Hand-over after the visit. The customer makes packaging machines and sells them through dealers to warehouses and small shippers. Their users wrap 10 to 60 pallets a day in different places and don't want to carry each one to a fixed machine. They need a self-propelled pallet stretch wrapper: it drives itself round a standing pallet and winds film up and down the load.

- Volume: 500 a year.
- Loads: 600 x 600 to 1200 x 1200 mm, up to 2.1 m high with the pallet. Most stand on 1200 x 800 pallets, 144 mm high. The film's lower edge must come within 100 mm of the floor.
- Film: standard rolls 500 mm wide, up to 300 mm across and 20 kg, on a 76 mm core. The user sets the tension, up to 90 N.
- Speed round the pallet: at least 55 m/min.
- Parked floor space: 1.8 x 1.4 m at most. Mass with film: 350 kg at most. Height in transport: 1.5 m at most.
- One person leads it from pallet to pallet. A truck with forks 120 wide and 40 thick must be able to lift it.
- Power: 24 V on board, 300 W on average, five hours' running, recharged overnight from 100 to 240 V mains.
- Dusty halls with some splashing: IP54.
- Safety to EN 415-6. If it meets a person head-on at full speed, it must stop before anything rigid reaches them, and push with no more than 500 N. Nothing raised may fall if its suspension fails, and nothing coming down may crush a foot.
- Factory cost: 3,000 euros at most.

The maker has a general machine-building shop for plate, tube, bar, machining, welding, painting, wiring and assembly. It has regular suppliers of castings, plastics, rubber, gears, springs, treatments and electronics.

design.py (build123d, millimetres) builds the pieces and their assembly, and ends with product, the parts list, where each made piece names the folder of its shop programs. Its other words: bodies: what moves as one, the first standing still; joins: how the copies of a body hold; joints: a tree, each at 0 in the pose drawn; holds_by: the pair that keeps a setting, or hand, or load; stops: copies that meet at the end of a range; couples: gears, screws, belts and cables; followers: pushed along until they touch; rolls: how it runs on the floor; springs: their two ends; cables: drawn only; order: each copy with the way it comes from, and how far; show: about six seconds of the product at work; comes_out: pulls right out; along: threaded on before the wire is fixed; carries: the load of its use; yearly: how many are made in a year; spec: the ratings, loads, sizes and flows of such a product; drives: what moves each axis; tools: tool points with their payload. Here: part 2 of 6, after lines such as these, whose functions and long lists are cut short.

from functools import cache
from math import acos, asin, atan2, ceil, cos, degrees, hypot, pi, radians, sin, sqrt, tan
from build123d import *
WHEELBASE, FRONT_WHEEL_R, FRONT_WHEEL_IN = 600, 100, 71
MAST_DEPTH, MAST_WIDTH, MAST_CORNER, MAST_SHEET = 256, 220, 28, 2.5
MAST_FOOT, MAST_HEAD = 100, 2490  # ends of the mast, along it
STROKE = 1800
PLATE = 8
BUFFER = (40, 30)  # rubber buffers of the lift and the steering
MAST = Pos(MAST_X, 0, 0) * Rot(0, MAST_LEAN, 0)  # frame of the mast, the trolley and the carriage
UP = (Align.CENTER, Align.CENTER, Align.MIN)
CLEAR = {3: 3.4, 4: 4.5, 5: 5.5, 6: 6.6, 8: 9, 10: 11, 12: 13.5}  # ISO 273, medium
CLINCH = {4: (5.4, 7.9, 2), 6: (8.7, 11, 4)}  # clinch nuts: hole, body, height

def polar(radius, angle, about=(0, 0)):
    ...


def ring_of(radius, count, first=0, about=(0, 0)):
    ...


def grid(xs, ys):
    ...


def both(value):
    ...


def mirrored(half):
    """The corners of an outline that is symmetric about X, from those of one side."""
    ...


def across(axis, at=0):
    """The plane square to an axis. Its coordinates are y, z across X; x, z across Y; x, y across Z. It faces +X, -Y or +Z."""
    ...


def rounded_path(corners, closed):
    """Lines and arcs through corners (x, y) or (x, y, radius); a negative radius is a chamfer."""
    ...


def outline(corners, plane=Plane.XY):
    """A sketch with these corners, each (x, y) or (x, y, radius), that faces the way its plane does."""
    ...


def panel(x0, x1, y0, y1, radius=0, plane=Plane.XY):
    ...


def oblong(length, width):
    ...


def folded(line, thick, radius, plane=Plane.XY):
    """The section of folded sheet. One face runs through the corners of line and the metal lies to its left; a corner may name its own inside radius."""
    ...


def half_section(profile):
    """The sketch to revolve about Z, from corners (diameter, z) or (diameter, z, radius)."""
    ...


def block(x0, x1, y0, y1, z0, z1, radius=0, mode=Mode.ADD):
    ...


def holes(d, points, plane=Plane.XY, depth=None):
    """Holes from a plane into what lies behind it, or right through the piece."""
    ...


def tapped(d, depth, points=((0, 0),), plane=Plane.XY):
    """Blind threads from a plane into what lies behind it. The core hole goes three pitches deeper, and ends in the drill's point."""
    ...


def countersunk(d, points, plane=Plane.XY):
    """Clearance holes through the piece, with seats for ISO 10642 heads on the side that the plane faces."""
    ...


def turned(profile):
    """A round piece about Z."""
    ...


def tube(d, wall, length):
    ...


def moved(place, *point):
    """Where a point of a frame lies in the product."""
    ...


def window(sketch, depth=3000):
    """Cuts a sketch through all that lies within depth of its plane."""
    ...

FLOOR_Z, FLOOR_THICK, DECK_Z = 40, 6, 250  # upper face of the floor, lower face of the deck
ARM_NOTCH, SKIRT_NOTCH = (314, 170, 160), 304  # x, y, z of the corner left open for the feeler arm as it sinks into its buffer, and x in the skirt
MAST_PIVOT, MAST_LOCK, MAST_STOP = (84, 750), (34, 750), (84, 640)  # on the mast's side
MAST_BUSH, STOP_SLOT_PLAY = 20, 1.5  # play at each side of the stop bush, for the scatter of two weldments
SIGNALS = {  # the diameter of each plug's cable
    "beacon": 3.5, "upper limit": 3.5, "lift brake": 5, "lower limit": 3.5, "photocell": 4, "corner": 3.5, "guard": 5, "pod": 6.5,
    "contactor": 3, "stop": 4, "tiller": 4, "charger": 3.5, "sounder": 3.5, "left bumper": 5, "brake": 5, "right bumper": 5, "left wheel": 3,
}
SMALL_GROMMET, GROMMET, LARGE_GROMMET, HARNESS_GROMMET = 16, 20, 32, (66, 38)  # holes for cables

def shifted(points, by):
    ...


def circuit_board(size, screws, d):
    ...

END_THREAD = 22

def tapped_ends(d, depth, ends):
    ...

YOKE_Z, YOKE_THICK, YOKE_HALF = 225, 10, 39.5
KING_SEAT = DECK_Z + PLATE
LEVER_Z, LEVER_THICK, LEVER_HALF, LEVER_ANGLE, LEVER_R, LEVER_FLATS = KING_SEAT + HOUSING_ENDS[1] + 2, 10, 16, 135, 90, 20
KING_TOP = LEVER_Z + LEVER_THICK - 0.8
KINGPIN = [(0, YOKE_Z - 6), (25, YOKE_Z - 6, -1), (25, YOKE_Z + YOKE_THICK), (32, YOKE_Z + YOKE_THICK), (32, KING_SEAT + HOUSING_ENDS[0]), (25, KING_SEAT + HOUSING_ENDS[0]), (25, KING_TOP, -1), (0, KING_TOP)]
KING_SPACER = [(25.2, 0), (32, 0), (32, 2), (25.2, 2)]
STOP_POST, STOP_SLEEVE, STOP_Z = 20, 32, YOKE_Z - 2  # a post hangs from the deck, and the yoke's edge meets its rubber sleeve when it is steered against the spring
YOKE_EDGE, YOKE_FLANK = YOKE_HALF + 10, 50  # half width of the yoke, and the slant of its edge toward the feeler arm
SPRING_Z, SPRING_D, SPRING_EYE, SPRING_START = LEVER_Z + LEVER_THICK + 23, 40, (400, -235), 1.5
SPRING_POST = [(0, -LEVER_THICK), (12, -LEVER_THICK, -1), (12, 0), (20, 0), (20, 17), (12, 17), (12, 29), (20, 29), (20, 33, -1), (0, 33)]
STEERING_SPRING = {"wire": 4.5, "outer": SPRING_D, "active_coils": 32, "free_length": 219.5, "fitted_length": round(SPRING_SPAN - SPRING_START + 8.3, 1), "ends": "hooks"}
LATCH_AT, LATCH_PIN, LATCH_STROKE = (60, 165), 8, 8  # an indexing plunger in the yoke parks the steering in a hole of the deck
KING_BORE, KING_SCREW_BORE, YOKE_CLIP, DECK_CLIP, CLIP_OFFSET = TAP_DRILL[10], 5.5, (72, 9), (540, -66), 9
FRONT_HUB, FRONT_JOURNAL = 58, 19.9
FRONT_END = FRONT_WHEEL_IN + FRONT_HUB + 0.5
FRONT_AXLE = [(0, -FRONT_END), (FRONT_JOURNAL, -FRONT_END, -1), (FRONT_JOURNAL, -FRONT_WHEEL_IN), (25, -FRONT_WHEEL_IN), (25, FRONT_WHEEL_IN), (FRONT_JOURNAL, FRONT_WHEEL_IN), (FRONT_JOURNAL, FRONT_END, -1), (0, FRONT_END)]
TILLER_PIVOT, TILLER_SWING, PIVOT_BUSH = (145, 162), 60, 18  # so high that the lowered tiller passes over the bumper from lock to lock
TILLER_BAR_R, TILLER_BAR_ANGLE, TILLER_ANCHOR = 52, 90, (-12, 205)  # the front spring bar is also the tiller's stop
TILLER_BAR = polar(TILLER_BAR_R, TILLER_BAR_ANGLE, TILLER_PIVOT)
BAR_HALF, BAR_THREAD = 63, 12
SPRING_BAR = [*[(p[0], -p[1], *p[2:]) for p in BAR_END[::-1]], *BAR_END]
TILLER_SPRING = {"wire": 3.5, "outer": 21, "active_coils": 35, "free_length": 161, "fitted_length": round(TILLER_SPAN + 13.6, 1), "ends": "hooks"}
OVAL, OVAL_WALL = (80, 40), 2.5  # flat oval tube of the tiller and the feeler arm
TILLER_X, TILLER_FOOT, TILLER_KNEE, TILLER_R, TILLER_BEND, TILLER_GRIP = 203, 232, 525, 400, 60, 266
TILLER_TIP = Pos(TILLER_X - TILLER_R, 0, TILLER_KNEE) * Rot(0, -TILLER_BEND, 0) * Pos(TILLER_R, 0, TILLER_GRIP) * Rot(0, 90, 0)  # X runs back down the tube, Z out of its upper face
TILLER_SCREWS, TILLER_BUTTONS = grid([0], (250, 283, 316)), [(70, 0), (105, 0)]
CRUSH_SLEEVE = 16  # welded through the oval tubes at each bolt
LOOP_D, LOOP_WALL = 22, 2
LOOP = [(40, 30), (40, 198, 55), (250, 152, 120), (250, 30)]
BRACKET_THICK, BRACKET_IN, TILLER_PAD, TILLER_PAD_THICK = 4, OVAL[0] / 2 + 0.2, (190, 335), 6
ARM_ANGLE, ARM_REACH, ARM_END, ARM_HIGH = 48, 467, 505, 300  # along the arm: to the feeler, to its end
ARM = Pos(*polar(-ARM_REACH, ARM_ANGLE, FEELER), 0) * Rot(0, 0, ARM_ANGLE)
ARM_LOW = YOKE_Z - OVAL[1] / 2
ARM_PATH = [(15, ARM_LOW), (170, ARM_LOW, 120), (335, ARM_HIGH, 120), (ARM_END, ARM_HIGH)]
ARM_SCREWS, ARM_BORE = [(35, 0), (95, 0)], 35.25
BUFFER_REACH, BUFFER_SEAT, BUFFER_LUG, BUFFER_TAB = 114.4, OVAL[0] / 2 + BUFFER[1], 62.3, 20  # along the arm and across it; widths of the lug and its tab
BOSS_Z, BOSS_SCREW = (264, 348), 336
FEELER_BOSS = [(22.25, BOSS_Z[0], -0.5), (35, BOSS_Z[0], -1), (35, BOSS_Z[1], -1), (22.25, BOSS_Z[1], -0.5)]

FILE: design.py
FEELER_HUB, ROD_TOP = (132, 196), 428
FEELER_ROD = [(0, FEELER_HUB[0] - 0.5), (FRONT_JOURNAL, FEELER_HUB[0] - 0.5, -1), (FRONT_JOURNAL, FEELER_HUB[1]), (22, FEELER_HUB[1]), (22, ROD_TOP, -1), (0, ROD_TOP)]


def flanged_bush(d, length, bore, flange, thick):
    return [(bore, 0), (d, 0, -0.5), (d, length), (flange, length), (flange, length + thick, -0.5), (bore, length + thick)]


PIVOT_BUSH_SIZES = flanged_bush(PIVOT_BUSH - 0.1, 5, 8.5, 26, 2.5)
MAST_BUSH_SIZES = flanged_bush(MAST_BUSH, 9.8, 12.5, 28, 2.5)


def make_pivot_bush():
    return turned(PIVOT_BUSH_SIZES)


def make_mast_bush():
    return turned(MAST_BUSH_SIZES)


def make_kingpin():
    with BuildPart() as pin:
        revolve(half_section(KINGPIN), Axis.Z)
        tapped(10, END_THREAD, plane=across("Z", KING_TOP))
        holes(KING_BORE, [(0, 0)])
        with Locations((0, 0, KINGPIN[0][1])):
            Cone(KING_BORE / 2 + 2, KING_BORE / 2, 2, align=UP, mode=Mode.SUBTRACT)
        for side in (-1, 1):
            block(-20, 20, side * LEVER_FLATS / 2, side * 20, LEVER_Z - 0.5, KING_TOP, mode=Mode.SUBTRACT)
    return pin.part


def make_kingpin_spacer():
    return turned(KING_SPACER)


def make_steering_lever():
    with BuildPart() as lever:
        extrude(outline(mirrored([(LEVER_R + 16, LEVER_HALF, LEVER_HALF - 0.5), (45, LEVER_HALF, 20), (20, 26, 20), (-26, 26, 25)])), LEVER_THICK)
        with BuildSketch():
            Circle(12.6)
            Rectangle(30, LEVER_FLATS + 0.15, mode=Mode.INTERSECT)
        extrude(amount=LEVER_THICK, mode=Mode.SUBTRACT)
        holes(12.2, [(LEVER_R, 0)])
    return lever.part


def make_spring_post():
    return turned(SPRING_POST)


def make_spring_anchor():
    with BuildPart() as anchor:
        extrude(outline(mirrored([(16, 16, 14), (KING_SEAT - SPRING_Z, 32)])), YOKE_THICK)
        holes(CLEAR[10], [(0, 0)])
    return anchor.part


def make_stop_post():
    with BuildPart() as post:
        Cylinder(STOP_POST / 2, KING_SEAT - STOP_Z, align=UP)
    return post.part


def make_stop_sleeve():
    return tube(STOP_SLEEVE, (STOP_SLEEVE - STOP_POST + 1) / 2, DECK_Z - STOP_Z)


def make_buffer_lug():
    half, tab, low, high = BUFFER_LUG / 2, BUFFER_TAB / 2, ARM_NOTCH[2] - ARM_LOW, DECK_Z - ARM_LOW
    with BuildPart() as lug:
        extrude(outline([(-half, low), (half, low), (half, high), (tab, high), (tab, high + PLATE - 2), (-tab, high + PLATE - 2), (-tab, high), (-half, high)]), PLATE)
        holes(8, [(0, 0)])
    return lug.part


def coil(spring):
    """The length of a tension spring lies between the middles of its hooks' wire."""
    d, wire, length = spring["outer"], spring["wire"], spring["fitted_length"]
    r = (d - wire) / 2 * (spring["ends"] == "hooks")
    with BuildPart() as piece:
        add(Pos(0, 0, 2 * r) * tube(d, wire, length - 4 * r))
        for end, way in ((0, 1), (length, -1)) * (r > 0):
            hook = Plane.XZ * rounded_path([(-r, end + way * (2 * r + wire)), (-r, end, r), (r, end, r), (r, end + way * r)], False)
            sweep(Face(Wire.make_circle(0.49 * wire, Plane(hook @ 0, z_dir=hook % 0))), hook)
        block(-d, d, -d, d, 0, length, mode=Mode.INTERSECT)
    return piece.part


def make_steering_spring():
    return coil(STEERING_SPRING)


def make_tiller_spring():
    return coil(TILLER_SPRING)


def make_yoke():
    on_arm = lambda s, across_it, *r: (*moved(ARM, s, across_it, 0)[:2], *r)
    with BuildPart() as yoke:
        extrude(outline([(-50, -YOKE_EDGE, 10), (100, -YOKE_EDGE, 10), (100, 255, 60), on_arm(120, -28, 14), on_arm(120, 24, 14), on_arm(40, 24, 14), (*polar(118, YOKE_FLANK, (-50, YOKE_EDGE)), 80), (-50, YOKE_EDGE, 20)]), YOKE_THICK)
        holes(25.2, [(0, 0)])
        holes(CLEAR[10], [on_arm(*p) for p in ARM_SCREWS])
        holes(16, [LATCH_AT])
        holes(4, [YOKE_CLIP])
    return yoke.part


def make_steering_cheek():
    ends = [TILLER_BAR_ANGLE, TILLER_BAR_ANGLE - TILLER_SWING]
    stop = lambda k, r, *round_it: (*polar(6.05, ends[k] + (90, -90)[k], polar(r, ends[k], TILLER_PIVOT)), *round_it)
    with BuildPart() as cheek:
        extrude(outline([(-45, YOKE_Z), (-45, 75, 30), (105, 48, 20), (185, 112, 10), stop(1, 64, 3), stop(1, 36, 5), (*polar(42, TILLER_BAR_ANGLE - TILLER_SWING / 2, TILLER_PIVOT), 30), stop(0, 36, 5), stop(0, YOKE_Z - TILLER_PIVOT[1], 4)]), PLATE)
        holes(25.2, [(0, FRONT_WHEEL_R)])
        holes(12.2, [TILLER_ANCHOR])
        holes(8, [TILLER_PIVOT])
    return cheek.part


def make_front_axle():
    with BuildPart() as axle:
        revolve(half_section(FRONT_AXLE), Axis.Z)
        tapped_ends(10, END_THREAD, both(FRONT_END))
    return axle.part


def make_spring_bar():
    with BuildPart() as bar:
        revolve(half_section(SPRING_BAR), Axis.Z)
        tapped_ends(6, BAR_THREAD, both(BAR_HALF))
    return bar.part


def make_tiller_fork():
    front, (low, high) = TILLER_X + OVAL[1] / 2, TILLER_PAD
    with BuildPart() as fork:
        extrude(outline([(front, high), (184, high, 4), (180, 262, 30), (126, 218, 20), (106, 128, 20), (146, 108, 20), (front - 8, low), (front, low)]), BRACKET_THICK)
        holes(PIVOT_BUSH + 0.1, [TILLER_PIVOT])
        holes(12.2, [TILLER_BAR])
    return fork.part


def make_tiller_pad():
    with BuildPart() as pad:
        block(*both(BRACKET_IN + BRACKET_THICK), *TILLER_PAD, 0, TILLER_PAD_THICK, 2)
        holes(CLEAR[10], TILLER_SCREWS)
    return pad.part


def oval_tube(corners):
    path = Plane.XZ * rounded_path(corners, False)
    with BuildSketch(Plane(path @ 0, x_dir=(0, 1, 0), z_dir=path % 0)) as section:
        SlotOverall(*OVAL)
        SlotOverall(OVAL[0] - 2 * OVAL_WALL, OVAL[1] - 2 * OVAL_WALL, mode=Mode.SUBTRACT)
    sweep(section.sketch, path)


TILLER_PATH = [(TILLER_X, TILLER_FOOT), (TILLER_X, TILLER_KNEE + TILLER_R * tan(radians(TILLER_BEND / 2)), TILLER_R), tuple(moved(TILLER_TIP, 0, 0, 0)[::2])]
TILLER_FACE = TILLER_TIP * Pos(0, 0, OVAL[1] / 2)


def make_tiller_tube():
    with BuildPart() as tiller:
        oval_tube(TILLER_PATH)
        holes(CRUSH_SLEEVE + 0.25, TILLER_SCREWS, Plane.YZ)
        holes(LOOP_D + 0.25, [(LOOP[0][0], 0), (LOOP[-1][0], 0)], Plane(TILLER_TIP * Rot(90, 0, 0)))
        holes(16, TILLER_BUTTONS, Plane(TILLER_FACE), 10)
    return tiller.part


def make_crush_sleeve():
    return tube(CRUSH_SLEEVE, 2.5, OVAL[1])


def make_grip_loop():
    path = rounded_path(LOOP, False)
    with BuildPart() as loop:
        with BuildSketch(Plane(path @ 0, z_dir=path % 0)):
            Circle(LOOP_D / 2)
            Circle(LOOP_D / 2 - LOOP_WALL, mode=Mode.SUBTRACT)
        sweep(path=path)
    return loop.part


def make_feeler_arm():
    with BuildPart() as arm:
        oval_tube(ARM_PATH)
        holes(CRUSH_SLEEVE + 0.25, ARM_SCREWS)
        holes(ARM_BORE, [(ARM_REACH, 0)])
    return arm.part


def make_feeler_boss():
    with BuildPart() as boss:
        revolve(half_section(FEELER_BOSS), Axis.Z)
        holes(6, [(0, BOSS_SCREW)], across("X", 20), 20)
    return boss.part


def make_feeler_rod():
    with BuildPart() as rod:
        revolve(half_section(FEELER_ROD), Axis.Z)
        tapped_ends(10, END_THREAD, (FEELER_ROD[0][1], ROD_TOP))
    return rod.part


# ---------------------------------------------------------------- Mast, in its own frame: two folded shells, a front strip and a head plate
HALF_DEPTH, HALF_WIDTH = MAST_DEPTH / 2, MAST_WIDTH / 2
INSIDE = HALF_WIDTH - MAST_SHEET
MAST_SLOT, MAST_FRONT_GAP, STRIP_HALF = 16, 45, 62  # half widths
RAIL, RAIL_X, RAIL_FOOT = (50, 30, 3), -73, 140  # channel
PAD_THICK, DRIVE_PAD = 12, 4  # plates inside the shells, at the hinge and under the lift drive
HARNESS_HOLE, POD_HOLE = 572, (45, 1490)
# Under the hood a hatch in the right side gives a hand the way to the chain's connecting link and to the fall catch, and a window in the front takes a key to their screws
HATCH, HATCH_LAP, HATCH_SHEET, KEY_WINDOW = (-36, 54, 250, 470), (12, 18), 1.5, (*both(38), 255, 430)
HATCH_SCREWS = grid((HATCH[0] + 11, HATCH[1] - 11), (HATCH[2] - 10, HATCH[3] + 10))
# The carriage's cables run in an energy chain beside the lift chain. Its fixed end is screwed to a peg, through the pod's cable hole
DRAG_Y, DRAG_WIDTH, DRAG_DEPTH, DRAG_R, DRAG_END, DRAG_Z = 38, 22, 15, 28, 50, 575
DRAG_FACE, DRAG_ENDS = DRAG_Y + DRAG_WIDTH / 2, [(POD_HOLE[0] - 2 * DRAG_R, DRAG_Z), POD_HOLE]
PEG = (14, INSIDE - DRAG_FACE)
SPROCKET_AT, SPROCKET_TEETH, CHAIN_PITCH, CHAIN_LINKS = (10, 185), 15, 12.7, 364  # chain 08B-1
PITCH_R = CHAIN_PITCH / 2 / sin(pi / SPROCKET_TEETH)
CHAIN_SPAN = (CHAIN_LINKS - SPROCKET_TEETH) * CHAIN_PITCH / 2
CHAIN = MAST * Plane((SPROCKET_AT[0], 0, SPROCKET_AT[1]), x_dir=(0, 0, 1), z_dir=(0, 1, 0)).location  # X up the chain, Z along the sprockets' axes
CHAIN_RUN, CHAIN_HALF, CHAIN_HEIGHT = SPROCKET_AT[0] - PITCH_R, 7.3, 11.8
IDLER_Z = SPROCKET_AT[1] + CHAIN_SPAN
LIFT_SCREWS = ring_of(37.5, 4, 45, SPROCKET_AT)
FOOT_SCREWS, FOOT_THICK = grid((-70, 20), [MAST_FOOT + 25]), 6
TROLLEY_X = (-63, -55)  # faces of the trolley plate
BUFFER_AT = (sum(TROLLEY_X) / 2, 0)
# The limit switches look at the front of the trolley plate, which passes them and cannot strike them. Each sees it 15 mm before its buffer, and the lift runs on 5 mm
LIMIT_Y, LIMIT_LEAD, LIMIT_GAP, LIMIT_REACH = 42, 15, 4, 20
LIMIT_X, LIMIT_HIGH, LIMIT_LUG, LIMIT_TAB = TROLLEY_X[1] + LIMIT_GAP + LIMIT_REACH, BUFFER[1] + LIMIT_LEAD, (28, 6), 16  # front of its lug; height of the switch; width, sheet and tab of the lug
BRIDGE_Z = MAST_HEAD + PLATE
BRIDGE_SCREWS, TENSION_SCREWS, BRIDGE_CABLE = grid((-92, 72), both(72)), grid((SPROCKET_AT[0] - 26, SPROCKET_AT[0] + 26), [0]), (45, -45)
HANGER_Z, HANGER_THICK, HANGER_Y = 2460, 8, 18  # two nuts on top of the bridge, under the cap, draw it up and tension the chain
RACK_X, RACK_THICK, RACK_TIP, RACK_ROOT, RACK_PITCH, RACK_FIRST = RAIL_X + RAIL[0] / 2, 8, -62, -74, 36, 350  # ladder of the fall catch
CAP_RIM, CAP_HEIGHT, CAP_WALL, CAP_EDGE = MAST_HEAD - 10, 58, 2.4, 20
CAP_TOP = CAP_RIM + CAP_HEIGHT
EYE_AT, BEACON_AT = (SPROCKET_AT[0], 0), (-56, -52)
CAP_POST_HIGH = CAP_TOP - BRIDGE_Z - PLATE  # carries the eye by which the mast is raised
CAP_POST = [(0, -6), (10, -6, -0.5), (10, 0), (25, 0), (25, CAP_POST_HIGH - CAP_WALL), (16, CAP_POST_HIGH - CAP_WALL), (16, CAP_POST_HIGH, -0.5), (0, CAP_POST_HIGH)]


def mast_shell(side):
    line = [(HALF_DEPTH, side * MAST_FRONT_GAP), (HALF_DEPTH, side * HALF_WIDTH), (-HALF_DEPTH, side * HALF_WIDTH), (-HALF_DEPTH, side * MAST_SLOT)]
    with BuildPart() as shell:
        extrude(folded(line[::side], MAST_SHEET, MAST_CORNER - MAST_SHEET, across("Z", MAST_FOOT)), MAST_HEAD - MAST_FOOT)
        holes(14.5, [MAST_PIVOT, MAST_LOCK, MAST_STOP], Plane.XZ)
        holes(CLEAR[6], FOOT_SCREWS, Plane.XZ)
        if side > 0:
            holes(CLEAR[8], LIFT_SCREWS, Plane.XZ)
        else:
            holes(CLINCH[4][0], [*[(POD_U - y, POD_W + x) for x, y in POD_BRACKET_SCREWS], *HATCH_SCREWS], Plane.XZ)
            window(panel(*HATCH, 12, Plane.XZ))
            holes(LARGE_GROMMET, [POD_HOLE], Plane.XZ)
    return shell.part


def make_right_mast_shell():
    return mast_shell(-1)


def make_left_mast_shell():
    return mast_shell(1)


def make_front_strip():
    with BuildPart() as strip:
        block(*both(STRIP_HALF), MAST_FOOT, MAST_HEAD, 0, MAST_SHEET)
        window(Pos(0, HARNESS_HOLE) * oblong(*HARNESS_GROMMET))
        window(panel(*KEY_WINDOW, 12))
    return strip.part


def make_hatch_cover():
    (x0, x1, z0, z1), (side, end) = HATCH, HATCH_LAP
    with BuildPart() as cover:
        block(x0 - side, x1 + side, z0 - end, z1 + end, 0, HATCH_SHEET, 8)
        holes(CLEAR[4] + 0.5, HATCH_SCREWS)
    return cover.part


def make_guide_rail():
    wide, deep, wall = RAIL
    with BuildPart() as rail:
        block(*both(wide / 2), 0, deep, 0, MAST_HEAD - RAIL_FOOT)
        block(*both(wide / 2 - wall), wall, deep, 0, MAST_HEAD - RAIL_FOOT, mode=Mode.SUBTRACT)
    return rail.part


def make_hinge_pad():
    with BuildPart() as pad:
        back, front, low, high = MAST_LOCK[0] - 20, MAST_PIVOT[0] + 16, MAST_STOP[1] - 22, MAST_PIVOT[1] + 22
        extrude(outline([(back, high, 6), (back, MAST_LOCK[1] - 24, 6), (MAST_STOP[0] - 24, low, 6), (front, low, 6), (front, high, 6)]), PAD_THICK)
        holes(12, [MAST_PIVOT, MAST_LOCK, MAST_STOP])  # tapped in a jig on the welded mast
    return pad.part


def make_drive_pad():
    with BuildPart() as pad:
        block(-44, 98, MAST_FOOT + 38, 290, 0, DRIVE_PAD, 10)
        holes(CLEAR[8], LIFT_SCREWS)
    return pad.part


def make_cable_peg():
    with BuildPart() as peg:
        Cylinder(PEG[0] / 2, PEG[1], align=UP)
        tapped(6, 12, plane=across("Z", PEG[1]))
    return peg.part


def make_catch_rack():
    steps = range(RACK_FIRST, RACK_FIRST + STROKE + 2 * RACK_PITCH, RACK_PITCH)
    teeth = [p for z in steps for p in ((RACK_TIP, z - 4), (RACK_TIP, z), (RACK_ROOT, z, 1), (RACK_ROOT, z + 14))]
    with BuildPart() as rack:
        extrude(outline([(8 - INSIDE, steps[0] - 22), (RACK_ROOT, steps[0] - 22), *teeth, (8 - INSIDE, steps[-1] + 14)]), RACK_THICK)
    return rack.part


def make_head_plate():
    with BuildPart() as head:
        block(*both(HALF_DEPTH - 1), *both(HALF_WIDTH - 1), 0, PLATE, MAST_CORNER - 1)
        window(panel(-84, 60, -58, 58, 10))
        holes(8, BRIDGE_SCREWS)
    return head.part


def make_limit_lug():
    half, thick = LIMIT_LUG[0] / 2, LIMIT_LUG[1]
    with BuildPart() as lug:
        extrude(outline([(-half, 0), (half, 0), (half, LIMIT_HIGH + half, 10), (-half, LIMIT_HIGH + half, 10)]), -thick)
        block(*both(LIMIT_TAB / 2), 1 - FOOT_THICK, 0, -thick, 0)
        holes(12, [(0, LIMIT_HIGH)])
    return lug.part


def limit_slot(y):
    window(panel(LIMIT_X - LIMIT_LUG[1] - 0.2, LIMIT_X + 0.2, y - LIMIT_TAB / 2 - 0.2, y + LIMIT_TAB / 2 + 0.2))


def make_idler_bridge():
    with BuildPart() as bridge:
        block(-104, 84, -84, 84, 0, PLATE, 12)
        holes(CLEAR[8], [*BRIDGE_SCREWS, *TENSION_SCREWS])
        holes(8, [BUFFER_AT])
        limit_slot(LIMIT_Y)
        holes(10.3, [EYE_AT])
        holes(GROMMET, [BRIDGE_CABLE])
    return bridge.part


def make_idler_hanger():
    back = HANGER_Y + HANGER_THICK
    with BuildPart() as hanger:
        extrude(folded([(back, IDLER_Z - 22), (back, HANGER_Z), (-24, HANGER_Z)], HANGER_THICK, 12, across("X", SPROCKET_AT[0] - 40)), 80)
        holes(8, TENSION_SCREWS)
        holes(12.5, [(SPROCKET_AT[0], IDLER_Z)], Plane.XZ)
    return hanger.part


def make_foot_bracket():
    with BuildPart() as foot:
        extrude(folded([(-INSIDE + 0.1, MAST_FOOT + 36), (-INSIDE + 0.1, MAST_FOOT), (INSIDE - 0.1, MAST_FOOT), (INSIDE - 0.1, MAST_FOOT + 36)], FOOT_THICK, FOOT_THICK, across("X", -95)), 140)
        holes(6, FOOT_SCREWS, Plane.XZ)
        holes(8, [BUFFER_AT])
        limit_slot(-LIMIT_Y)
    return foot.part


@cache
def tub(x0, x1, y0, y1, height, corner, edge, inset=0.0):
    """The body of a vacuum-formed cover, open toward -Z, with 3 degrees of draft; inset moves its skin inward."""
    with BuildPart() as body:
        extrude(panel(x0 + inset, x1 - inset, y0 + inset, y1 - inset, corner - inset), height - inset, taper=3)
        fillet(body.edges().group_by(Axis.Z)[-1], edge - inset)
    return body.part


CAP = (*both(HALF_DEPTH + 3.5), *both(HALF_WIDTH + 3.5), CAP_HEIGHT, MAST_CORNER + 3.5, CAP_EDGE)


def make_mast_cap():
    with BuildPart() as cap:
        add(tub(*CAP))
        add(tub(*CAP, CAP_WALL), mode=Mode.SUBTRACT)
        holes(16.5, [EYE_AT])
        holes(22.5, [BEACON_AT])
    return cap.part


def make_cap_post():
    with BuildPart() as post:
        revolve(half_section(CAP_POST), Axis.Z)
        tapped(10, 20, plane=across("Z", CAP_POST_HIGH))
    return post.part


# ---------------------------------------------------------------- Trolley and fall catch, in the mast's frame at the foot of the stroke
TROLLEY_Z = (MAST_FOOT + FOOT_THICK + BUFFER[1], BRIDGE_Z - BUFFER[1] - STROKE)
ROLLER_D, ROLLER_WIDTH, ROLLER_BORE, ROLLER_PLAY = RAIL[0] - 2 * RAIL[2] - 1.4, 15, 14, 0.4  # it clears the narrowest coated channel; play at each face
ROLLER_ENDS = (ROLLER_PLAY, ROLLER_PLAY + ROLLER_WIDTH)
AXLE_Z, AXLE_HALF = (172, 632), INSIDE - RAIL[1]
SIDE_ROLLERS = grid(both(INSIDE - RAIL[2] - ROLLER_D / 2 - 0.5), (230, 574))
GUIDE_ROLLER = [(ROLLER_BORE + 0.1, ROLLER_ENDS[0], -0.5), (ROLLER_D, ROLLER_ENDS[0], -1.5), (ROLLER_D, ROLLER_ENDS[1], -1.5), (ROLLER_BORE + 0.1, ROLLER_ENDS[1], -0.5)]
ROLLER_BUSH_HIGH = 17
ROLLER_BUSH = flanged_bush(ROLLER_BORE - 0.04, sum(ROLLER_ENDS), 8.5, 20, ROLLER_BUSH_HIGH - sum(ROLLER_ENDS))
# The side rollers run on eccentric bushes, which are turned to suit the welded mast's width before the trolley goes in: 3 mm more or less over the pair.
ECCENTRIC, ECCENTRIC_HIGH, ECCENTRIC_FLATS = 1.5, 21, 19
ECCENTRIC_BUSH = [(0, 0), (ROLLER_BORE - 0.04, 0, -0.5), (ROLLER_BORE - 0.04, sum(ROLLER_ENDS)), (22, sum(ROLLER_ENDS)), (22, ECCENTRIC_HIGH, -0.5), (0, ECCENTRIC_HIGH)]
TROLLEY_AXLE = [(0, -AXLE_HALF), (20, -AXLE_HALF, -0.5), (20, AXLE_HALF, -0.5), (0, AXLE_HALF)]
FLANGE_X, FLANGE_THICK, FLANGE_Z = -HALF_DEPTH - 18, 10, (270, 520)
CARRIAGE_SCREWS = grid(both(30), (FLANGE_Z[0] + 26, FLANGE_Z[1] - 26))
LOCK_WASHER = (16.6, 2.95, 2)  # a wedge-lock pair for M10 under each: outside, wall, thickness
# The trolley hangs on the chain anchor, which the taut chain holds at the top of its travel. If the chain breaks, the pawl's spring pushes the anchor down and swings the pawl into the rack.
ANCHOR_Z, ANCHOR_HALF, ANCHOR_TRAVEL, ANCHOR_PAD = (250, 378), 19, 14, 10
ANCHOR_PINS, LINK_Z, LINK_SHEET = grid([0], (270, 345)), 313, 1.6
LINK_SCREWS = grid(both(CHAIN_PITCH), both(CHAIN_PITCH / 2))  # holes of a K2 attachment for 08B-1
PAWL_AT, PAWL_PIN, PAWL_POST, PAWL_SWING = (-34, 400), (-40, 455), (58, 455), 22
# The loaded carriage drops 46 mm at most, which is 23 J and about 30 kN on the pawl's foot; a tooth of the rack shears at 50 kN. The pawl's tail meets a tab of the trolley's neck with 16 kN at most,
# which leaves the anchor and the rack's root unloaded. The pivot then carries 34 kN and bends with 355 N m, or 170 MPa of its 355. It is welded through the plate and a pad behind it.
PAWL_PIVOT_D, PAWL_THREAD, PIVOT_PAD, PIVOT_PAD_THICK = 28, 18, (46, 90), 12
PAWL_PLAY = 0.6  # the pawl's hole is cut by laser, and must swing freely at the worst of that cut's scatter
PAWL_FOOT, PAWL_TAIL, STOP_TAB = 362.5, (472, 492), (464, FLANGE_Z[1] - 10)  # heights of the foot and the tail when swung in, and of the tab
PIVOT_BACK = -PLATE - PIVOT_PAD_THICK - 6
PAWL_PIVOT = [(0, PIVOT_BACK), (PAWL_PIVOT_D, PIVOT_BACK, -1), (PAWL_PIVOT_D, sum(ROLLER_ENDS), -0.5), (0, sum(ROLLER_ENDS))]
PIN_NECK, HOOK_PAST = 20.2, 3.4  # where the spring is hooked along the pawl's pin, and how far its hook reaches past the pin's axis
CATCH_SPRING = {"wire": 1.1, "outer": 10, "active_coils": 40, "free_length": 63, "fitted_length": PAWL_POST[0] - PAWL_PIN[0] + 7, "ends": "hooks"}
TROLLEY_CABLE, BACK_CABLE = (6, 536), (10, 536)
# A clip on the energy chain's lug holds the carriage's two cables side by side, so that their arch passes beside the idler hanger at the top of the lift
LUG_CLIP, LUG_CLIP_BORE = (-30, DRAG_Z), SIGNALS["guard"] + SIGNALS["photocell"]  # its screw, and the bundle that it grips
ARCH_Z = (DRAG_Z - 24, DRAG_Z + 22)  # where the cables turn up to the clip, and the crown of their arch


def make_trolley_plate():
    half = SIDE_ROLLERS[-1][0] + 13
    ears = [p for _, z in SIDE_ROLLERS[:2] for p in ((AXLE_HALF - 4, z - 24), (half, z - 14, 6), (half, z + 14, 6), (AXLE_HALF - 4, z + 24))]
    side = [(AXLE_HALF - 4, TROLLEY_Z[0], 6), *ears, (AXLE_HALF - 4, TROLLEY_Z[1], 6)]
    with BuildPart() as plate:
        extrude(outline([*side, *[(-p[0], *p[1:]) for p in side[::-1]]]), PLATE)
        window(panel(*both(FLANGE_THICK / 2 + 0.2), STOP_TAB[0] - 0.2, STOP_TAB[1] + 0.2))
        holes(8, [*shifted(SIDE_ROLLERS, (0, -ECCENTRIC)), *ANCHOR_PINS])
        holes(PAWL_PIVOT_D + 0.3, [PAWL_AT])
        holes(6, [PAWL_POST])
        holes(SMALL_GROMMET, [TROLLEY_CABLE])
    return plate.part


def make_trolley_axle():
    with BuildPart() as axle:
        revolve(half_section(TROLLEY_AXLE), Axis.Z)
        tapped_ends(8, 14, both(AXLE_HALF))
    return axle.part


def make_pawl_pivot():
    with BuildPart() as pivot:
        revolve(half_section(PAWL_PIVOT), Axis.Z)
        tapped(10, PAWL_THREAD, plane=across("Z", sum(ROLLER_ENDS)))
    return pivot.part


def make_pivot_pad():
    with BuildPart() as pad:
        block(*both(PIVOT_PAD[0] / 2), *both(PIVOT_PAD[1] / 2), 0, PIVOT_PAD_THICK, 8)
        holes(PAWL_PIVOT_D + 0.3, [(0, 0)])
    return pad.part


def make_energy_chain_lug():
    x, z = DRAG_ENDS[0]
    with BuildPart() as lug:
        extrude(outline([(TROLLEY_X[1], z - 15), (x + 11, z - 11, 8), (x + 11, z + 11, 8), (TROLLEY_X[1], z + 15)]), PLATE)
        holes(6, [(x, z)])
        holes(4, [LUG_CLIP])
    return lug.part


def make_trolley_neck():
    with BuildPart() as neck:
        block(FLANGE_X + FLANGE_THICK, TROLLEY_X[0], FLANGE_Z[0] + 10, FLANGE_Z[1] - 10, 0, FLANGE_THICK)
        block(TROLLEY_X[0], TROLLEY_X[1] + 14, *STOP_TAB, 0, FLANGE_THICK)
        window(Pos(TROLLEY_X[0], ANCHOR_PINS[1][1]) * panel(-4, 4, -6, 6, 2))  # room for a screw's tip
    return neck.part


def make_trolley_flange():
    with BuildPart() as flange:
        block(-48, 48, *FLANGE_Z, 0, FLANGE_THICK, 10)
        holes(10, CARRIAGE_SCREWS)
    return flange.part


def make_chain_anchor():
    with BuildPart() as anchor:
        block(*both(ANCHOR_HALF), *ANCHOR_Z, 0, ROLLER_WIDTH, 3)
        for y, z in ANCHOR_PINS:
            window(Pos(y, z + ANCHOR_TRAVEL / 2) * oblong(ROLLER_BORE + 0.4, ROLLER_BORE + ANCHOR_TRAVEL))
        holes(4, shifted(LINK_SCREWS, (0, LINK_Z)))
    return anchor.part


def make_anchor_pad():
    with BuildPart() as pad:
        block(*both(ANCHOR_HALF), -18, 18, 0, ANCHOR_PAD, 3)
        holes(CLEAR[4], LINK_SCREWS)
    return pad.part


def make_guide_roller():
    return turned(GUIDE_ROLLER)


def make_roller_bush():
    return turned(ROLLER_BUSH)


def make_eccentric_bush():
    with BuildPart() as bush:
        revolve(half_section(ECCENTRIC_BUSH), Axis.Z)
        for side in (-1, 1):
            block(side * ECCENTRIC_FLATS / 2, side * 20, -20, 20, 0, ECCENTRIC_HIGH, mode=Mode.SUBTRACT)
        holes(8.5, [(0, ECCENTRIC)])
    return bush.part


def make_catch_pawl():
    """Its nose rests on the chain anchor, and its foot passes the rack's teeth by 5 mm. Swung in, the foot lies level on a tooth and the tail lies flat on the neck's tab."""
    swung = lambda y, z, radius: (*tuple(Vector(y - PAWL_AT[0], z - PAWL_AT[1]).rotate(Axis.Z, PAWL_SWING))[:2], radius)
    pin, nose, tab = (PAWL_PIN[0] - PAWL_AT[0], PAWL_PIN[1] - PAWL_AT[1]), ANCHOR_Z[1] - PAWL_AT[1], -FLANGE_THICK / 2
    foot = [swung(RACK_ROOT + 0.5, PAWL_FOOT, 1), swung(RACK_TIP + 1, PAWL_FOOT, 2)]
    arm = [(14, nose + 4, 6), (25, nose + 4, 3), (28, nose, 3), (42, nose, 6), (42, nose + 16, 8), (21, 14, 10)]
    tail = [swung(tab - 3, PAWL_TAIL[0] - 8, 6), swung(tab, PAWL_TAIL[0], 6), swung(tab, PAWL_TAIL[1] + 4, 4), (-21, 90, 6)]
    with BuildPart() as pawl:
        extrude(outline([*foot, *arm, *tail, (-23, 0, 60), (-18, -28, 30)]), ROLLER_WIDTH)
        holes(PAWL_PIVOT_D + PAWL_PLAY, [(0, 0)])
        holes(8, [pin])
    return pawl.part


def make_catch_spring():
    return coil(CATCH_SPRING)


# ---------------------------------------------------------------- Film carriage, in the mast's frame
BACK_X = FLANGE_X - PLATE
BASE_Z, TOP_Z = 30, 630  # lower faces of its base and top plates
SPAN_Z = (BASE_Z + PLATE, TOP_Z)
ROLL_AT, ROLL_D, ROLL_WIDTH, ROLL_CORE = (-303, -225), 180, 500, 76
ROLL_Z = SPAN_Z[0] + 10
BRAKE_ROLLER_AT, BRAKE_ROLLER_D, DRUM_D = (-280, 84), 80, 76
IDLERS, IDLER_D, IDLER_LENGTH = [(-402, -6), (-402, 108)], 28, ROLL_WIDTH + 20
# The guard hangs loose on four bushes, under three switches in series. Wherever it is pushed, one of them opens within 4 mm; the braked lift then runs on 5 mm more
GUARD_HANGERS, GUARD_SENSORS = [(-176, 108), (-392, 58), (-332, -52), (-176, -28)], [(-176, 76), (-362, 66), (-300, -58)]
GUARD_THICK, GUARD_TRAVEL, PLUNGER_GAP, PLUNGER_TRAVEL = 3, 16, 0.5, 16
GUARD_BUSH = flanged_bush(ROLLER_BORE - 0.04, PLATE + GUARD_TRAVEL, 8.5, 20, 1.5)
GUARD_Z = BASE_Z - GUARD_TRAVEL - GUARD_THICK
KNOB_X, KNOB_Z, KNOB_LUG_Y, KNOB_LUG, KNOB_Y = -366, TOP_Z - 10, -8, 10, -44
# The lining has 26 cm2, and may wear 4 mm before the arm reaches the cam; the knob has 9 mm more travel to follow it.
ARM_PIVOT, ARM_FACES, LINING = (-205, 32), (26, 38), 6  # brake arm
ARM_TAIL, TAIL_SEAT = (46, 58), (19, 4)  # faces of its tail, which is cranked to give the spring its length; width and depth of the spring's seat in it
TAIL_SEAT_Y = ARM_TAIL[0] + TAIL_SEAT[1]
SHOE_SHEET, SHOE_WIDTH, LINING_WIDTH, SHOE_ARC, SHOE_Z = 5, 46, 40, 100, TOP_Z - 47
# Two radial screws draw the shoe into the arm's seat, so that a worn shoe is changed by itself. Their tips end half a millimetre short of the lining
SHOE_SCREW, SHOE_SCREW_ANGLE, SHOE_SCREW_Z = 25, 15, TOP_Z - 8
SHOE_BACK_R, SHOE_SCREW_R, ARM_Z = DRUM_D / 2 + LINING + SHOE_SHEET, DRUM_D / 2 + LINING + 0.5 + SHOE_SCREW, TOP_Z - ROLLER_ENDS[1]
CAM_AT, CAM_D, CAM_FLATS = (KNOB_X, ARM_TAIL[1] + 16), 40, (7, 17.5)  # brake on, brake off
HEAD = (-432, FLANGE_X + 13, -33, 140, 80, 26, 12)  # cover: x, y, height, corner, edge
HEAD_WALL = 2.3
HEAD_TOP = TOP_Z + PLATE + HEAD_WALL
HEAD_RIM = HEAD_TOP - HEAD[4]
COVER_TOP_SCREWS, PHOTOCELL_AT, HEAD_CABLE = [(-320, 0)], (-195, 98), (-178, 60)
PHOTOCELL_SCREWS = shifted([(-18, -18), (18, 12)], PHOTOCELL_AT)
SHAFT_LENGTH = SPAN_Z[1] - SPAN_Z[0]
ROLLER_TUBE, ROLLER_TUBE_Z = (70, 3), (SPAN_Z[0] + 8, TOP_Z - 50)
ROLLER_FIT = ROLLER_TUBE[0] - 2 * ROLLER_TUBE[1] - 0.2  # bonded with retaining compound for 200 C
ROLLER_SEAT = 34.98  # for a 6202 bearing
ROLLER_PLUG = [(ROLLER_SEAT, 0, -0.5), (ROLLER_TUBE[0], 0, -0.5), (ROLLER_TUBE[0], 4), (ROLLER_FIT, 4), (ROLLER_FIT, 26, -1), (29, 26), (29, 11), (ROLLER_SEAT, 11)]
# The lower bearing locates the roller. The upper one slides in the drum, on a wave washer that takes up 1 mm either way of the sawn lengths' scatter
DRUM_SEAT, WAVE_FITTED, WAVE_SHEET = 35.02, 2, 0.3
DRUM_TOP = TOP_Z - 4
DRUM_LENGTH = DRUM_TOP - ROLLER_TUBE_Z[1]
BRAKE_DRUM = [(DRUM_SEAT, 0, -0.5), (DRUM_D, 0, -0.5), (DRUM_D, DRUM_LENGTH, -0.5), (ROLLER_FIT, DRUM_LENGTH), (ROLLER_FIT, DRUM_LENGTH + 22, -1), (29, DRUM_LENGTH + 22), (29, 11 + WAVE_FITTED), (DRUM_SEAT, 11 + WAVE_FITTED)]
SHAFT_SPACER = [(15.2, 0), (20, 0), (20, 4), (15.2, 4)]
IDLER_SEAT = (25, 22)  # reamed in each end of the tube
IDLER_BUSH = [(12.25, 0, -0.5), (IDLER_D, 0, -0.5), (IDLER_D, 4), (IDLER_SEAT[0] + 0.1, 4), (IDLER_SEAT[0] + 0.1, 24, -1), (12.25, 24)]
IDLER_PLAY = 0.8  # end play, over the scatter of three sawn lengths
IDLER_SLEEVE = SHAFT_LENGTH - IDLER_LENGTH - 8 - IDLER_PLAY
SPINDLE_D, CONE_BORE, CONE_TUBE = 20, 20.25, (30, 2.5, 330)
LOWER_CONE = [(CONE_BORE, 0, -0.5), (50, 0), (50, 2), (110, 2), (110, 10), (ROLL_CORE - 0.6, 10), (ROLL_CORE - 0.6, 40), (55, 62), (CONE_TUBE[0] - 0.08, 62, -0.5), (CONE_TUBE[0] - 0.08, 37), (CONE_BORE, 37)]
UPPER_CONE = [(CONE_TUBE[0] - 0.08, 0, -0.5), (ROLL_CORE - 0.6, 0, -2), (ROLL_CORE - 0.6, 24), (44, 55), (CONE_BORE, 55, -0.5), (CONE_BORE, 25), (CONE_TUBE[0] - 0.08, 25)]
UPPER_CONE_Z = SPAN_Z[0] + 37 + CONE_TUBE[2] - 25
SPINDLE_LENGTH = UPPER_CONE_Z + 56 - SPAN_Z[0]
SPRING_SEAT_Y = -4  # a nut, locked on the knob's stud
BRAKE_SPRING = {"wire": 2.5, "outer": 17, "active_coils": 8, "free_length": 51, "fitted_length": TAIL_SEAT_Y - SPRING_SEAT_Y - 8.4, "ends": "closed"}
CAM_LENGTH, CAM_STEM = 16, 34

SELECTOR_CAM = [(0, -CAM_LENGTH), (CAM_D, -CAM_LENGTH, -0.5), (CAM_D, 0), (11.95, 0), (11.95, CAM_STEM, -1), (0, CAM_STEM)]
CAM_SCREW_Z, CAM_SCREW_SEAT = 22, 9  # a cross screw, sunk in the lever's hub, is threaded into the stem; its height, and its seat from the axis
LEVER_FOOT = HEAD_TOP + 0.3
CARRIAGE_PLAN = [(BACK_X, -48), (BACK_X, 128), (-424, 128, 20), (-424, -30, 20), (-345, -75, 30), (ROLL_AT[0] - 48, ROLL_AT[1] - 48, 46), (ROLL_AT[0] + 48, ROLL_AT[1] - 48, 46), (-215, -70, 30)]


def make_carriage_back():
    with BuildPart() as back:
        extrude(outline([(-48, BASE_Z), (128, BASE_Z), (128, 500), (118, FLANGE_Z[1]), (118, TOP_Z), (-12, TOP_Z), (-12, FLANGE_Z[1], 4), (-48, FLANGE_Z[1], 10)]), PLATE)
        holes(CLEAR[10], CARRIAGE_SCREWS)
        holes(SMALL_GROMMET, [BACK_CABLE])
        window(panel(-12, 92, 70, 245, 15))
        window(panel(60, 96, 285, 480, 15))
    return back.part


def make_carriage_base():
    with BuildPart() as base:
        extrude(outline(CARRIAGE_PLAN), PLATE)
        under = Plane(z_dir=(0, 0, -1), x_dir=(1, 0, 0), origin=(0, 0, 0))
        countersunk(8, [(x, -y) for x, y in (BRAKE_ROLLER_AT, ROLL_AT)], under)
        countersunk(6, [(x, -y) for x, y in IDLERS], under)
        holes(ROLLER_BORE + 0.6, GUARD_HANGERS)
        holes(12, GUARD_SENSORS)
    return base.part


def make_carriage_guard():
    with BuildPart() as guard:
        extrude(outline([(p[0], p[1], p[2] if len(p) > 2 else 6) for p in CARRIAGE_PLAN]), GUARD_THICK)
        holes(CLEAR[8], GUARD_HANGERS)
    return guard.part


def make_guard_bush():
    return turned(GUARD_BUSH)


def make_carriage_top():
    with BuildPart() as top:
        extrude(outline([(FLANGE_X - 5, -12, 2), (FLANGE_X - 5, 118, 2), (-200, 122), (-414, 122, 12), (-414, -16, 12), (-200, -16)]), PLATE)
        countersunk(8, [BRAKE_ROLLER_AT], across("Z", PLATE))
        countersunk(6, IDLERS, across("Z", PLATE))
        holes(8, [ARM_PIVOT])
        holes(12.1, [CAM_AT])
        holes(4, [*COVER_TOP_SCREWS, *PHOTOCELL_SCREWS])
        holes(SMALL_GROMMET, [HEAD_CABLE])
    return top.part


def make_knob_lug():
    with BuildPart() as lug:
        extrude(outline([(KNOB_X - 18, TOP_Z), (KNOB_X - 18, KNOB_Z - 16, 10), (KNOB_X + 18, KNOB_Z - 16, 10), (KNOB_X + 18, TOP_Z)]), KNOB_LUG)
        holes(10, [(KNOB_X, KNOB_Z)])
    return lug.part


HEAD_KNOB_WALL = Plane((KNOB_X, HEAD[2] - 1, KNOB_Z - HEAD_RIM), z_dir=(0, -1, 0))


def make_head_cover():
    with BuildPart() as cover:
        add(tub(*HEAD))
        add(tub(*HEAD, HEAD_WALL), mode=Mode.SUBTRACT)
        holes(CLEAR[4], [*COVER_TOP_SCREWS, *PHOTOCELL_SCREWS])
        holes(13, [CAM_AT])
        holes(10, [ARM_PIVOT])  # room for a screw's tip
        holes(SMALL_GROMMET, [HEAD_CABLE])
        holes(12, [(0, 0)], HEAD_KNOB_WALL, 14)
    return cover.part


def dead_shaft(d, length, thread, top_thread=None):
    with BuildPart() as shaft:
        Cylinder(d / 2, length, align=UP)
        tapped(thread, 2 * thread + 2, plane=Plane((0, 0, 0), z_dir=(0, 0, -1)))
        tapped(top_thread or thread, 2 * (top_thread or thread) + 2, plane=across("Z", length))
    return shaft.part


def make_roller_shaft():
    return dead_shaft(15, SHAFT_LENGTH, 8)


def make_idler_shaft():
    return dead_shaft(12, SHAFT_LENGTH, 6)


def make_roll_spindle():
    return dead_shaft(SPINDLE_D, SPINDLE_LENGTH, 8, 10)


def make_roller_tube():
    return tube(*ROLLER_TUBE, ROLLER_TUBE_Z[1] - ROLLER_TUBE_Z[0])


def make_roller_spacer_tube():
    return tube(18, 1, SHAFT_LENGTH - 30)


def make_roller_cover():
    return tube(BRAKE_ROLLER_D, (BRAKE_ROLLER_D - ROLLER_TUBE[0]) / 2, ROLL_WIDTH + 10)


def make_roller_plug():
    return turned(ROLLER_PLUG)


def make_brake_drum():
    return turned(BRAKE_DRUM)


def make_shaft_spacer():
    return turned(SHAFT_SPACER)


def make_idler_tube():
    d, depth = IDLER_SEAT
    seat = [(d, 0), (d, depth), (IDLER_D - 4, depth + 0.3)]
    return turned([(IDLER_D, IDLER_LENGTH), (IDLER_D, 0), *seat, *[(bore, IDLER_LENGTH - z) for bore, z in seat[::-1]]])


def make_idler_bush():
    return turned(IDLER_BUSH)


def make_idler_sleeve():
    return tube(16, 1.5, IDLER_SLEEVE)


def make_lower_cone():
    return turned(LOWER_CONE)


def make_upper_cone():
    return turned(UPPER_CONE)


def make_cone_tube():
    return tube(*CONE_TUBE)


def shoe_screw_planes(radius, z, about=(0, 0)):
    """Square to each of the shoe's screws, so far from the drum's axis, and facing away from it."""
    return [Plane((*polar(radius, turn - 90, about), z), z_dir=(*polar(1, turn - 90), 0)) for turn in both(SHOE_SCREW_ANGLE)]


def brake_arm_blank():
    """Two facets of its edge carry the heads of the shoe's screws."""
    (x, y), (near, far), ridge = BRAKE_ROLLER_AT, ARM_FACES, SHOE_SCREW_R / cos(radians(SHOE_SCREW_ANGLE))
    facets = [(x - (near - y + ridge) / tan(radians(SHOE_SCREW_ANGLE)), near), (x, y - ridge), polar(ridge, 2 * SHOE_SCREW_ANGLE - 90, BRAKE_ROLLER_AT)]
    tail = [(x - 40, far + 3, 6), (KNOB_X + 29, ARM_TAIL[1], 6), (KNOB_X - 16, ARM_TAIL[1], 3), (KNOB_X - 16, ARM_TAIL[0], 2), (KNOB_X + 16, ARM_TAIL[0], 4)]
    with BuildPart() as arm:
        extrude(outline([*tail, *facets, (ARM_PIVOT[0] + 18, near - 12, 14), (ARM_PIVOT[0] + 18, far + 12, 14), (x + 22, far + 14), (x - 22, far + 14)]), ROLLER_WIDTH)
        window(Pos(KNOB_X, ARM_TAIL[0]) * panel(*both(TAIL_SEAT[0] / 2), *both(TAIL_SEAT[1]), 1))
        holes(2 * SHOE_BACK_R, [BRAKE_ROLLER_AT])
        holes(ROLLER_BORE, [ARM_PIVOT])
    return arm.part


def make_brake_arm():
    with BuildPart() as arm:
        add(brake_arm_blank())
        for seat in shoe_screw_planes(SHOE_SCREW_R, SHOE_SCREW_Z - ARM_Z, BRAKE_ROLLER_AT):
            holes(CLEAR[4], [(0, 0)], seat, SHOE_SCREW)
    return arm.part


def brake_shoe_blank():
    """Rolled to the lining's back, with a short straight at each end."""
    radius, half = DRUM_D / 2 + LINING, SHOE_ARC / 2
    x, y = polar(6, half, polar(radius, half - 90))
    with BuildPart() as shoe:
        extrude(folded([(x, y), (0, -radius / cos(radians(half))), (-x, y)], SHOE_SHEET, radius), SHOE_WIDTH)
    return shoe.part


def make_brake_shoe():
    with BuildPart() as shoe:
        add(brake_shoe_blank())
        for back_face in shoe_screw_planes(SHOE_BACK_R, SHOE_SCREW_Z - SHOE_Z):
            holes(4, [(0, 0)], back_face, 2 * SHOE_SHEET)
    return shoe.part


def make_brake_spring():
    return coil(BRAKE_SPRING)


def make_selector_cam():
    """The deep flat lets the shoe bear on the drum. A quarter turn brings the shallow one under the arm, which lifts the shoe and holds the lever."""
    with BuildPart() as cam:
        revolve(half_section(SELECTOR_CAM), Axis.Z)
        block(-20, 20, -20, -CAM_FLATS[0], -CAM_LENGTH, 0, mode=Mode.SUBTRACT)
        block(-20, -CAM_FLATS[1], -20, 20, -CAM_LENGTH, 0, mode=Mode.SUBTRACT)
        holes(4, [(0, CAM_SCREW_Z)], Plane.YZ)
    return cam.part


# ---------------------------------------------------------------- Control pod, in its own frame: X up the mast, Y toward the rear, Z out from the mast's side
POD_W, POD_U = 1200, 8  # where its chin lies on the mast
POD_LENGTH, POD_WIDTH, POD_WALL, POD_DRAFT = 470, 168, 2.3, 5
POD_TOP, POD_SLOPE, POD_CHIN, POD_EDGE, POD_GAP = 24, 8, (22, 42), 10, 2.25
POD = MAST * Plane((POD_U, -MAST_WIDTH / 2, POD_W), x_dir=(0, 0, 1), z_dir=(0, -1, 0)).location
POD_FACE = Pos(POD_LENGTH, 0, POD_TOP) * Rot(0, POD_SLOPE, 0)  # on the sloping face, at its upper end
DISPLAY_AT, DISPLAY_WINDOW, DIAL_AT, STOP_AT = (-128, 0), (46, 64), (-228, 0), (-338, 0)
BUTTONS, FASCIA, POD_PLAY = grid([-296], (-37, 0, 37)), 2, 0.25  # the formed wall may be so much thicker
FASCIA_TAPE = 0.2
PANE_LAP, POD_SEAL = 3, (5, 3)  # a clear pane is taped behind the fascia's window, and the pod's rim squeezes a foam tape by a quarter
POD_CABLE_PITCH = 8  # the pod's two cables lie side by side, each under its plug
FASCIA_TOP = FASCIA_TAPE + FASCIA
PANEL, PANEL_AT, PANEL_STANDOFF = (170, 112), (-176, 0), 10
PANEL_SCREWS = grid(both(PANEL[0] / 2 - 5), both(PANEL[1] / 2 - 5))
PANEL_LINK = (-6, -37)
# Each button has a plug of its own size on the board's lower edge, so that none fits another's place: where its first pole lies, and the poles that have a lead
PANEL_PLUG_X, PANEL_PLUG_PITCH = -78, 2
PANEL_PLUGS = {"power": (-36, (1, 2)), "start": (2, (1, 3)), "stop": (21, (1, 2, 3, 4)), "reset": (41, (1, 2, 4, 5))}
PANEL_Z = -POD_WALL - PANEL_STANDOFF - 1.6
POD_BRACKET_SCREWS, POD_SIDE_SCREWS = grid((215, 350), both(32)), grid((205, 360), [14])
POD_TOP_SCREWS, POD_TONGUE = grid([-23], both(61)), (-48, -15, 138)  # on the face; the tongue of the bracket lies under them: from, to, width
POD_SIDES = [Plane((0, side * POD_WIDTH / 2, 0), x_dir=(1, 0, 0), z_dir=(0, side * cos(radians(POD_DRAFT)), sin(radians(POD_DRAFT)))) for side in (-1, 1)]
POD_FLANGE = (POD_WALL + 0.05) * cos(radians(POD_DRAFT)) + 2  # from the pod's side to the inner face of its bracket
POD_TONGUE_DEPTH = POD_WALL + 0.05 + 2


def pod_side_screws(k):
    return [(x, z * (1, -1)[k]) for x, z in POD_SIDE_SCREWS]


def is_crease(part, edge):
    a, b = (f.normal_at(edge @ 0.5) for f in part.faces() if any(edge.is_same(e) for e in f.edges()))
    return a.dot(b) < 0.99


def pod_outline(inset):
    half = POD_WIDTH / 2 - inset
    return outline(mirrored([(POD_LENGTH - inset, half, 24 - inset), (90, half, 300 - inset), (inset, half - 22, 52 - inset)]))


@cache
def pod_skin(inset=0.0):
    with BuildPart() as skin:
        extrude(pod_outline(inset), 100)
        draft(skin.faces().filter_by(Plane.XY, reverse=True), Plane.XY, POD_DRAFT)
        split(bisect_by=Plane(POD_FACE).offset(-inset), keep=Keep.BOTTOM)
        split(bisect_by=Plane(Pos(0, 0, POD_CHIN[0]) * Rot(0, -POD_CHIN[1], 0)).offset(-inset), keep=Keep.BOTTOM)
        fillet([e for e in skin.edges() if all(v.Z > 1 for v in e.vertices()) and is_crease(skin.part, e)], POD_EDGE - inset)
    return skin.part


def display_window(beyond=0):
    return Pos(*DISPLAY_AT) * panel(*both(DISPLAY_WINDOW[0] / 2 + beyond), *both(DISPLAY_WINDOW[1] / 2 + beyond), 4 + beyond)


def make_pod():
    face = Plane(POD_FACE)
    with BuildPart() as pod:
        add(pod_skin())
        add(pod_skin(POD_WALL), mode=Mode.SUBTRACT)
        split(bisect_by=across("Z", POD_GAP))
        window(face * display_window(PANE_LAP + 0.5), 6)
        holes(22.5, [STOP_AT, *BUTTONS], face, 6)
        holes(8, [DIAL_AT], face, 6)
        holes(CLEAR[3], shifted(PANEL_SCREWS, PANEL_AT), face, 6)
        holes(CLEAR[4], POD_TOP_SCREWS, face, 6)
        for k, side in enumerate(POD_SIDES):
            holes(CLEAR[4], pod_side_screws(k), side.offset(1), 6)
    return pod.part


def make_display_fascia():
    with BuildPart() as fascia:
        extrude(outline(mirrored([(-28, 59, 14), (-158, 59, 4)])), FASCIA)
        window(display_window())
        holes(CLEAR[3], shifted(PANEL_SCREWS, PANEL_AT)[2:])
    return fascia.part


def make_display_pane():
    with BuildPart() as pane:
        extrude(display_window(PANE_LAP), FASCIA)
    return pane.part


def make_button_fascia():
    with BuildPart() as fascia:
        extrude(outline(mirrored([(-275, 57, 10), (-330, 57, 60), (-372, 34, 24)])), FASCIA)
        holes(22.5, [STOP_AT, *BUTTONS])
    return fascia.part


def make_pod_bracket():
    half, lean = POD_WIDTH / 2 - POD_WALL - 0.05, 22 * tan(radians(POD_DRAFT))
    under = Plane(POD_FACE).offset(-POD_TONGUE_DEPTH)
    knee, tip = (under.from_local_coords((x, 0)) for x in POD_TONGUE[:2])
    with BuildPart() as bracket:
        extrude(folded([(lean - half, 22), (-half, 0), (half, 0), (half - lean, 22)], 2, 4, across("X", 190)), 185)
        extrude(folded([(360, 0), (knee.X, 0), (knee.X, knee.Z), (tip.X, tip.Z)], 2, 2, across("Y")), POD_TONGUE[2] / 2, both=True)
        holes(CLINCH[4][0], POD_TOP_SCREWS, under.offset(3), 4)
        holes(CLEAR[4] + 0.5, POD_BRACKET_SCREWS)
        holes(LARGE_GROMMET, [(POD_HOLE[1] - POD_W, POD_U - POD_HOLE[0])])
        for k, side in enumerate(POD_SIDES):
            holes(CLINCH[4][0], pod_side_screws(k), side, 8)
    return bracket.part


def make_panel_board():
    with BuildPart() as board:
        add(circuit_board(PANEL, PANEL_SCREWS, 3.2))
        holes(2.8, grid([DIAL_AT[0] - PANEL_AT[0]], both(5.6)))  # the encoder's lugs
    return board.part


# ---------------------------------------------------------------- Standard parts
HEXAGON = {3: 5.5, 4: 7, 5: 8, 6: 10, 8: 13, 10: 16, 12: 18}  # across flats
SOCKET = {3: 2.5, 4: 3, 5: 4, 6: 5, 8: 6, 10: 8, 12: 10}


def hexagon(flats, z0, z1, mode=Mode.ADD):
    extrude(outline(ring_of(flats / sqrt(3), 6), across("Z", z0)), z1 - z0, mode=mode)


def shank(d, length):
    return [(0, -length), (d, -length, -0.07 * d)]


@cache
def cap_screw(d, length):
    head = {3: 5.5, 4: 7, 5: 8.5, 6: 10, 8: 13, 10: 16}[d]
    with BuildPart() as screw:
        revolve(half_section([*shank(d, length), (d, 0), (head, 0), (head, d, -0.1 * d), (0, d)]), Axis.Z)
        hexagon(SOCKET[d], 0.45 * d, d, Mode.SUBTRACT)
    return screw.part
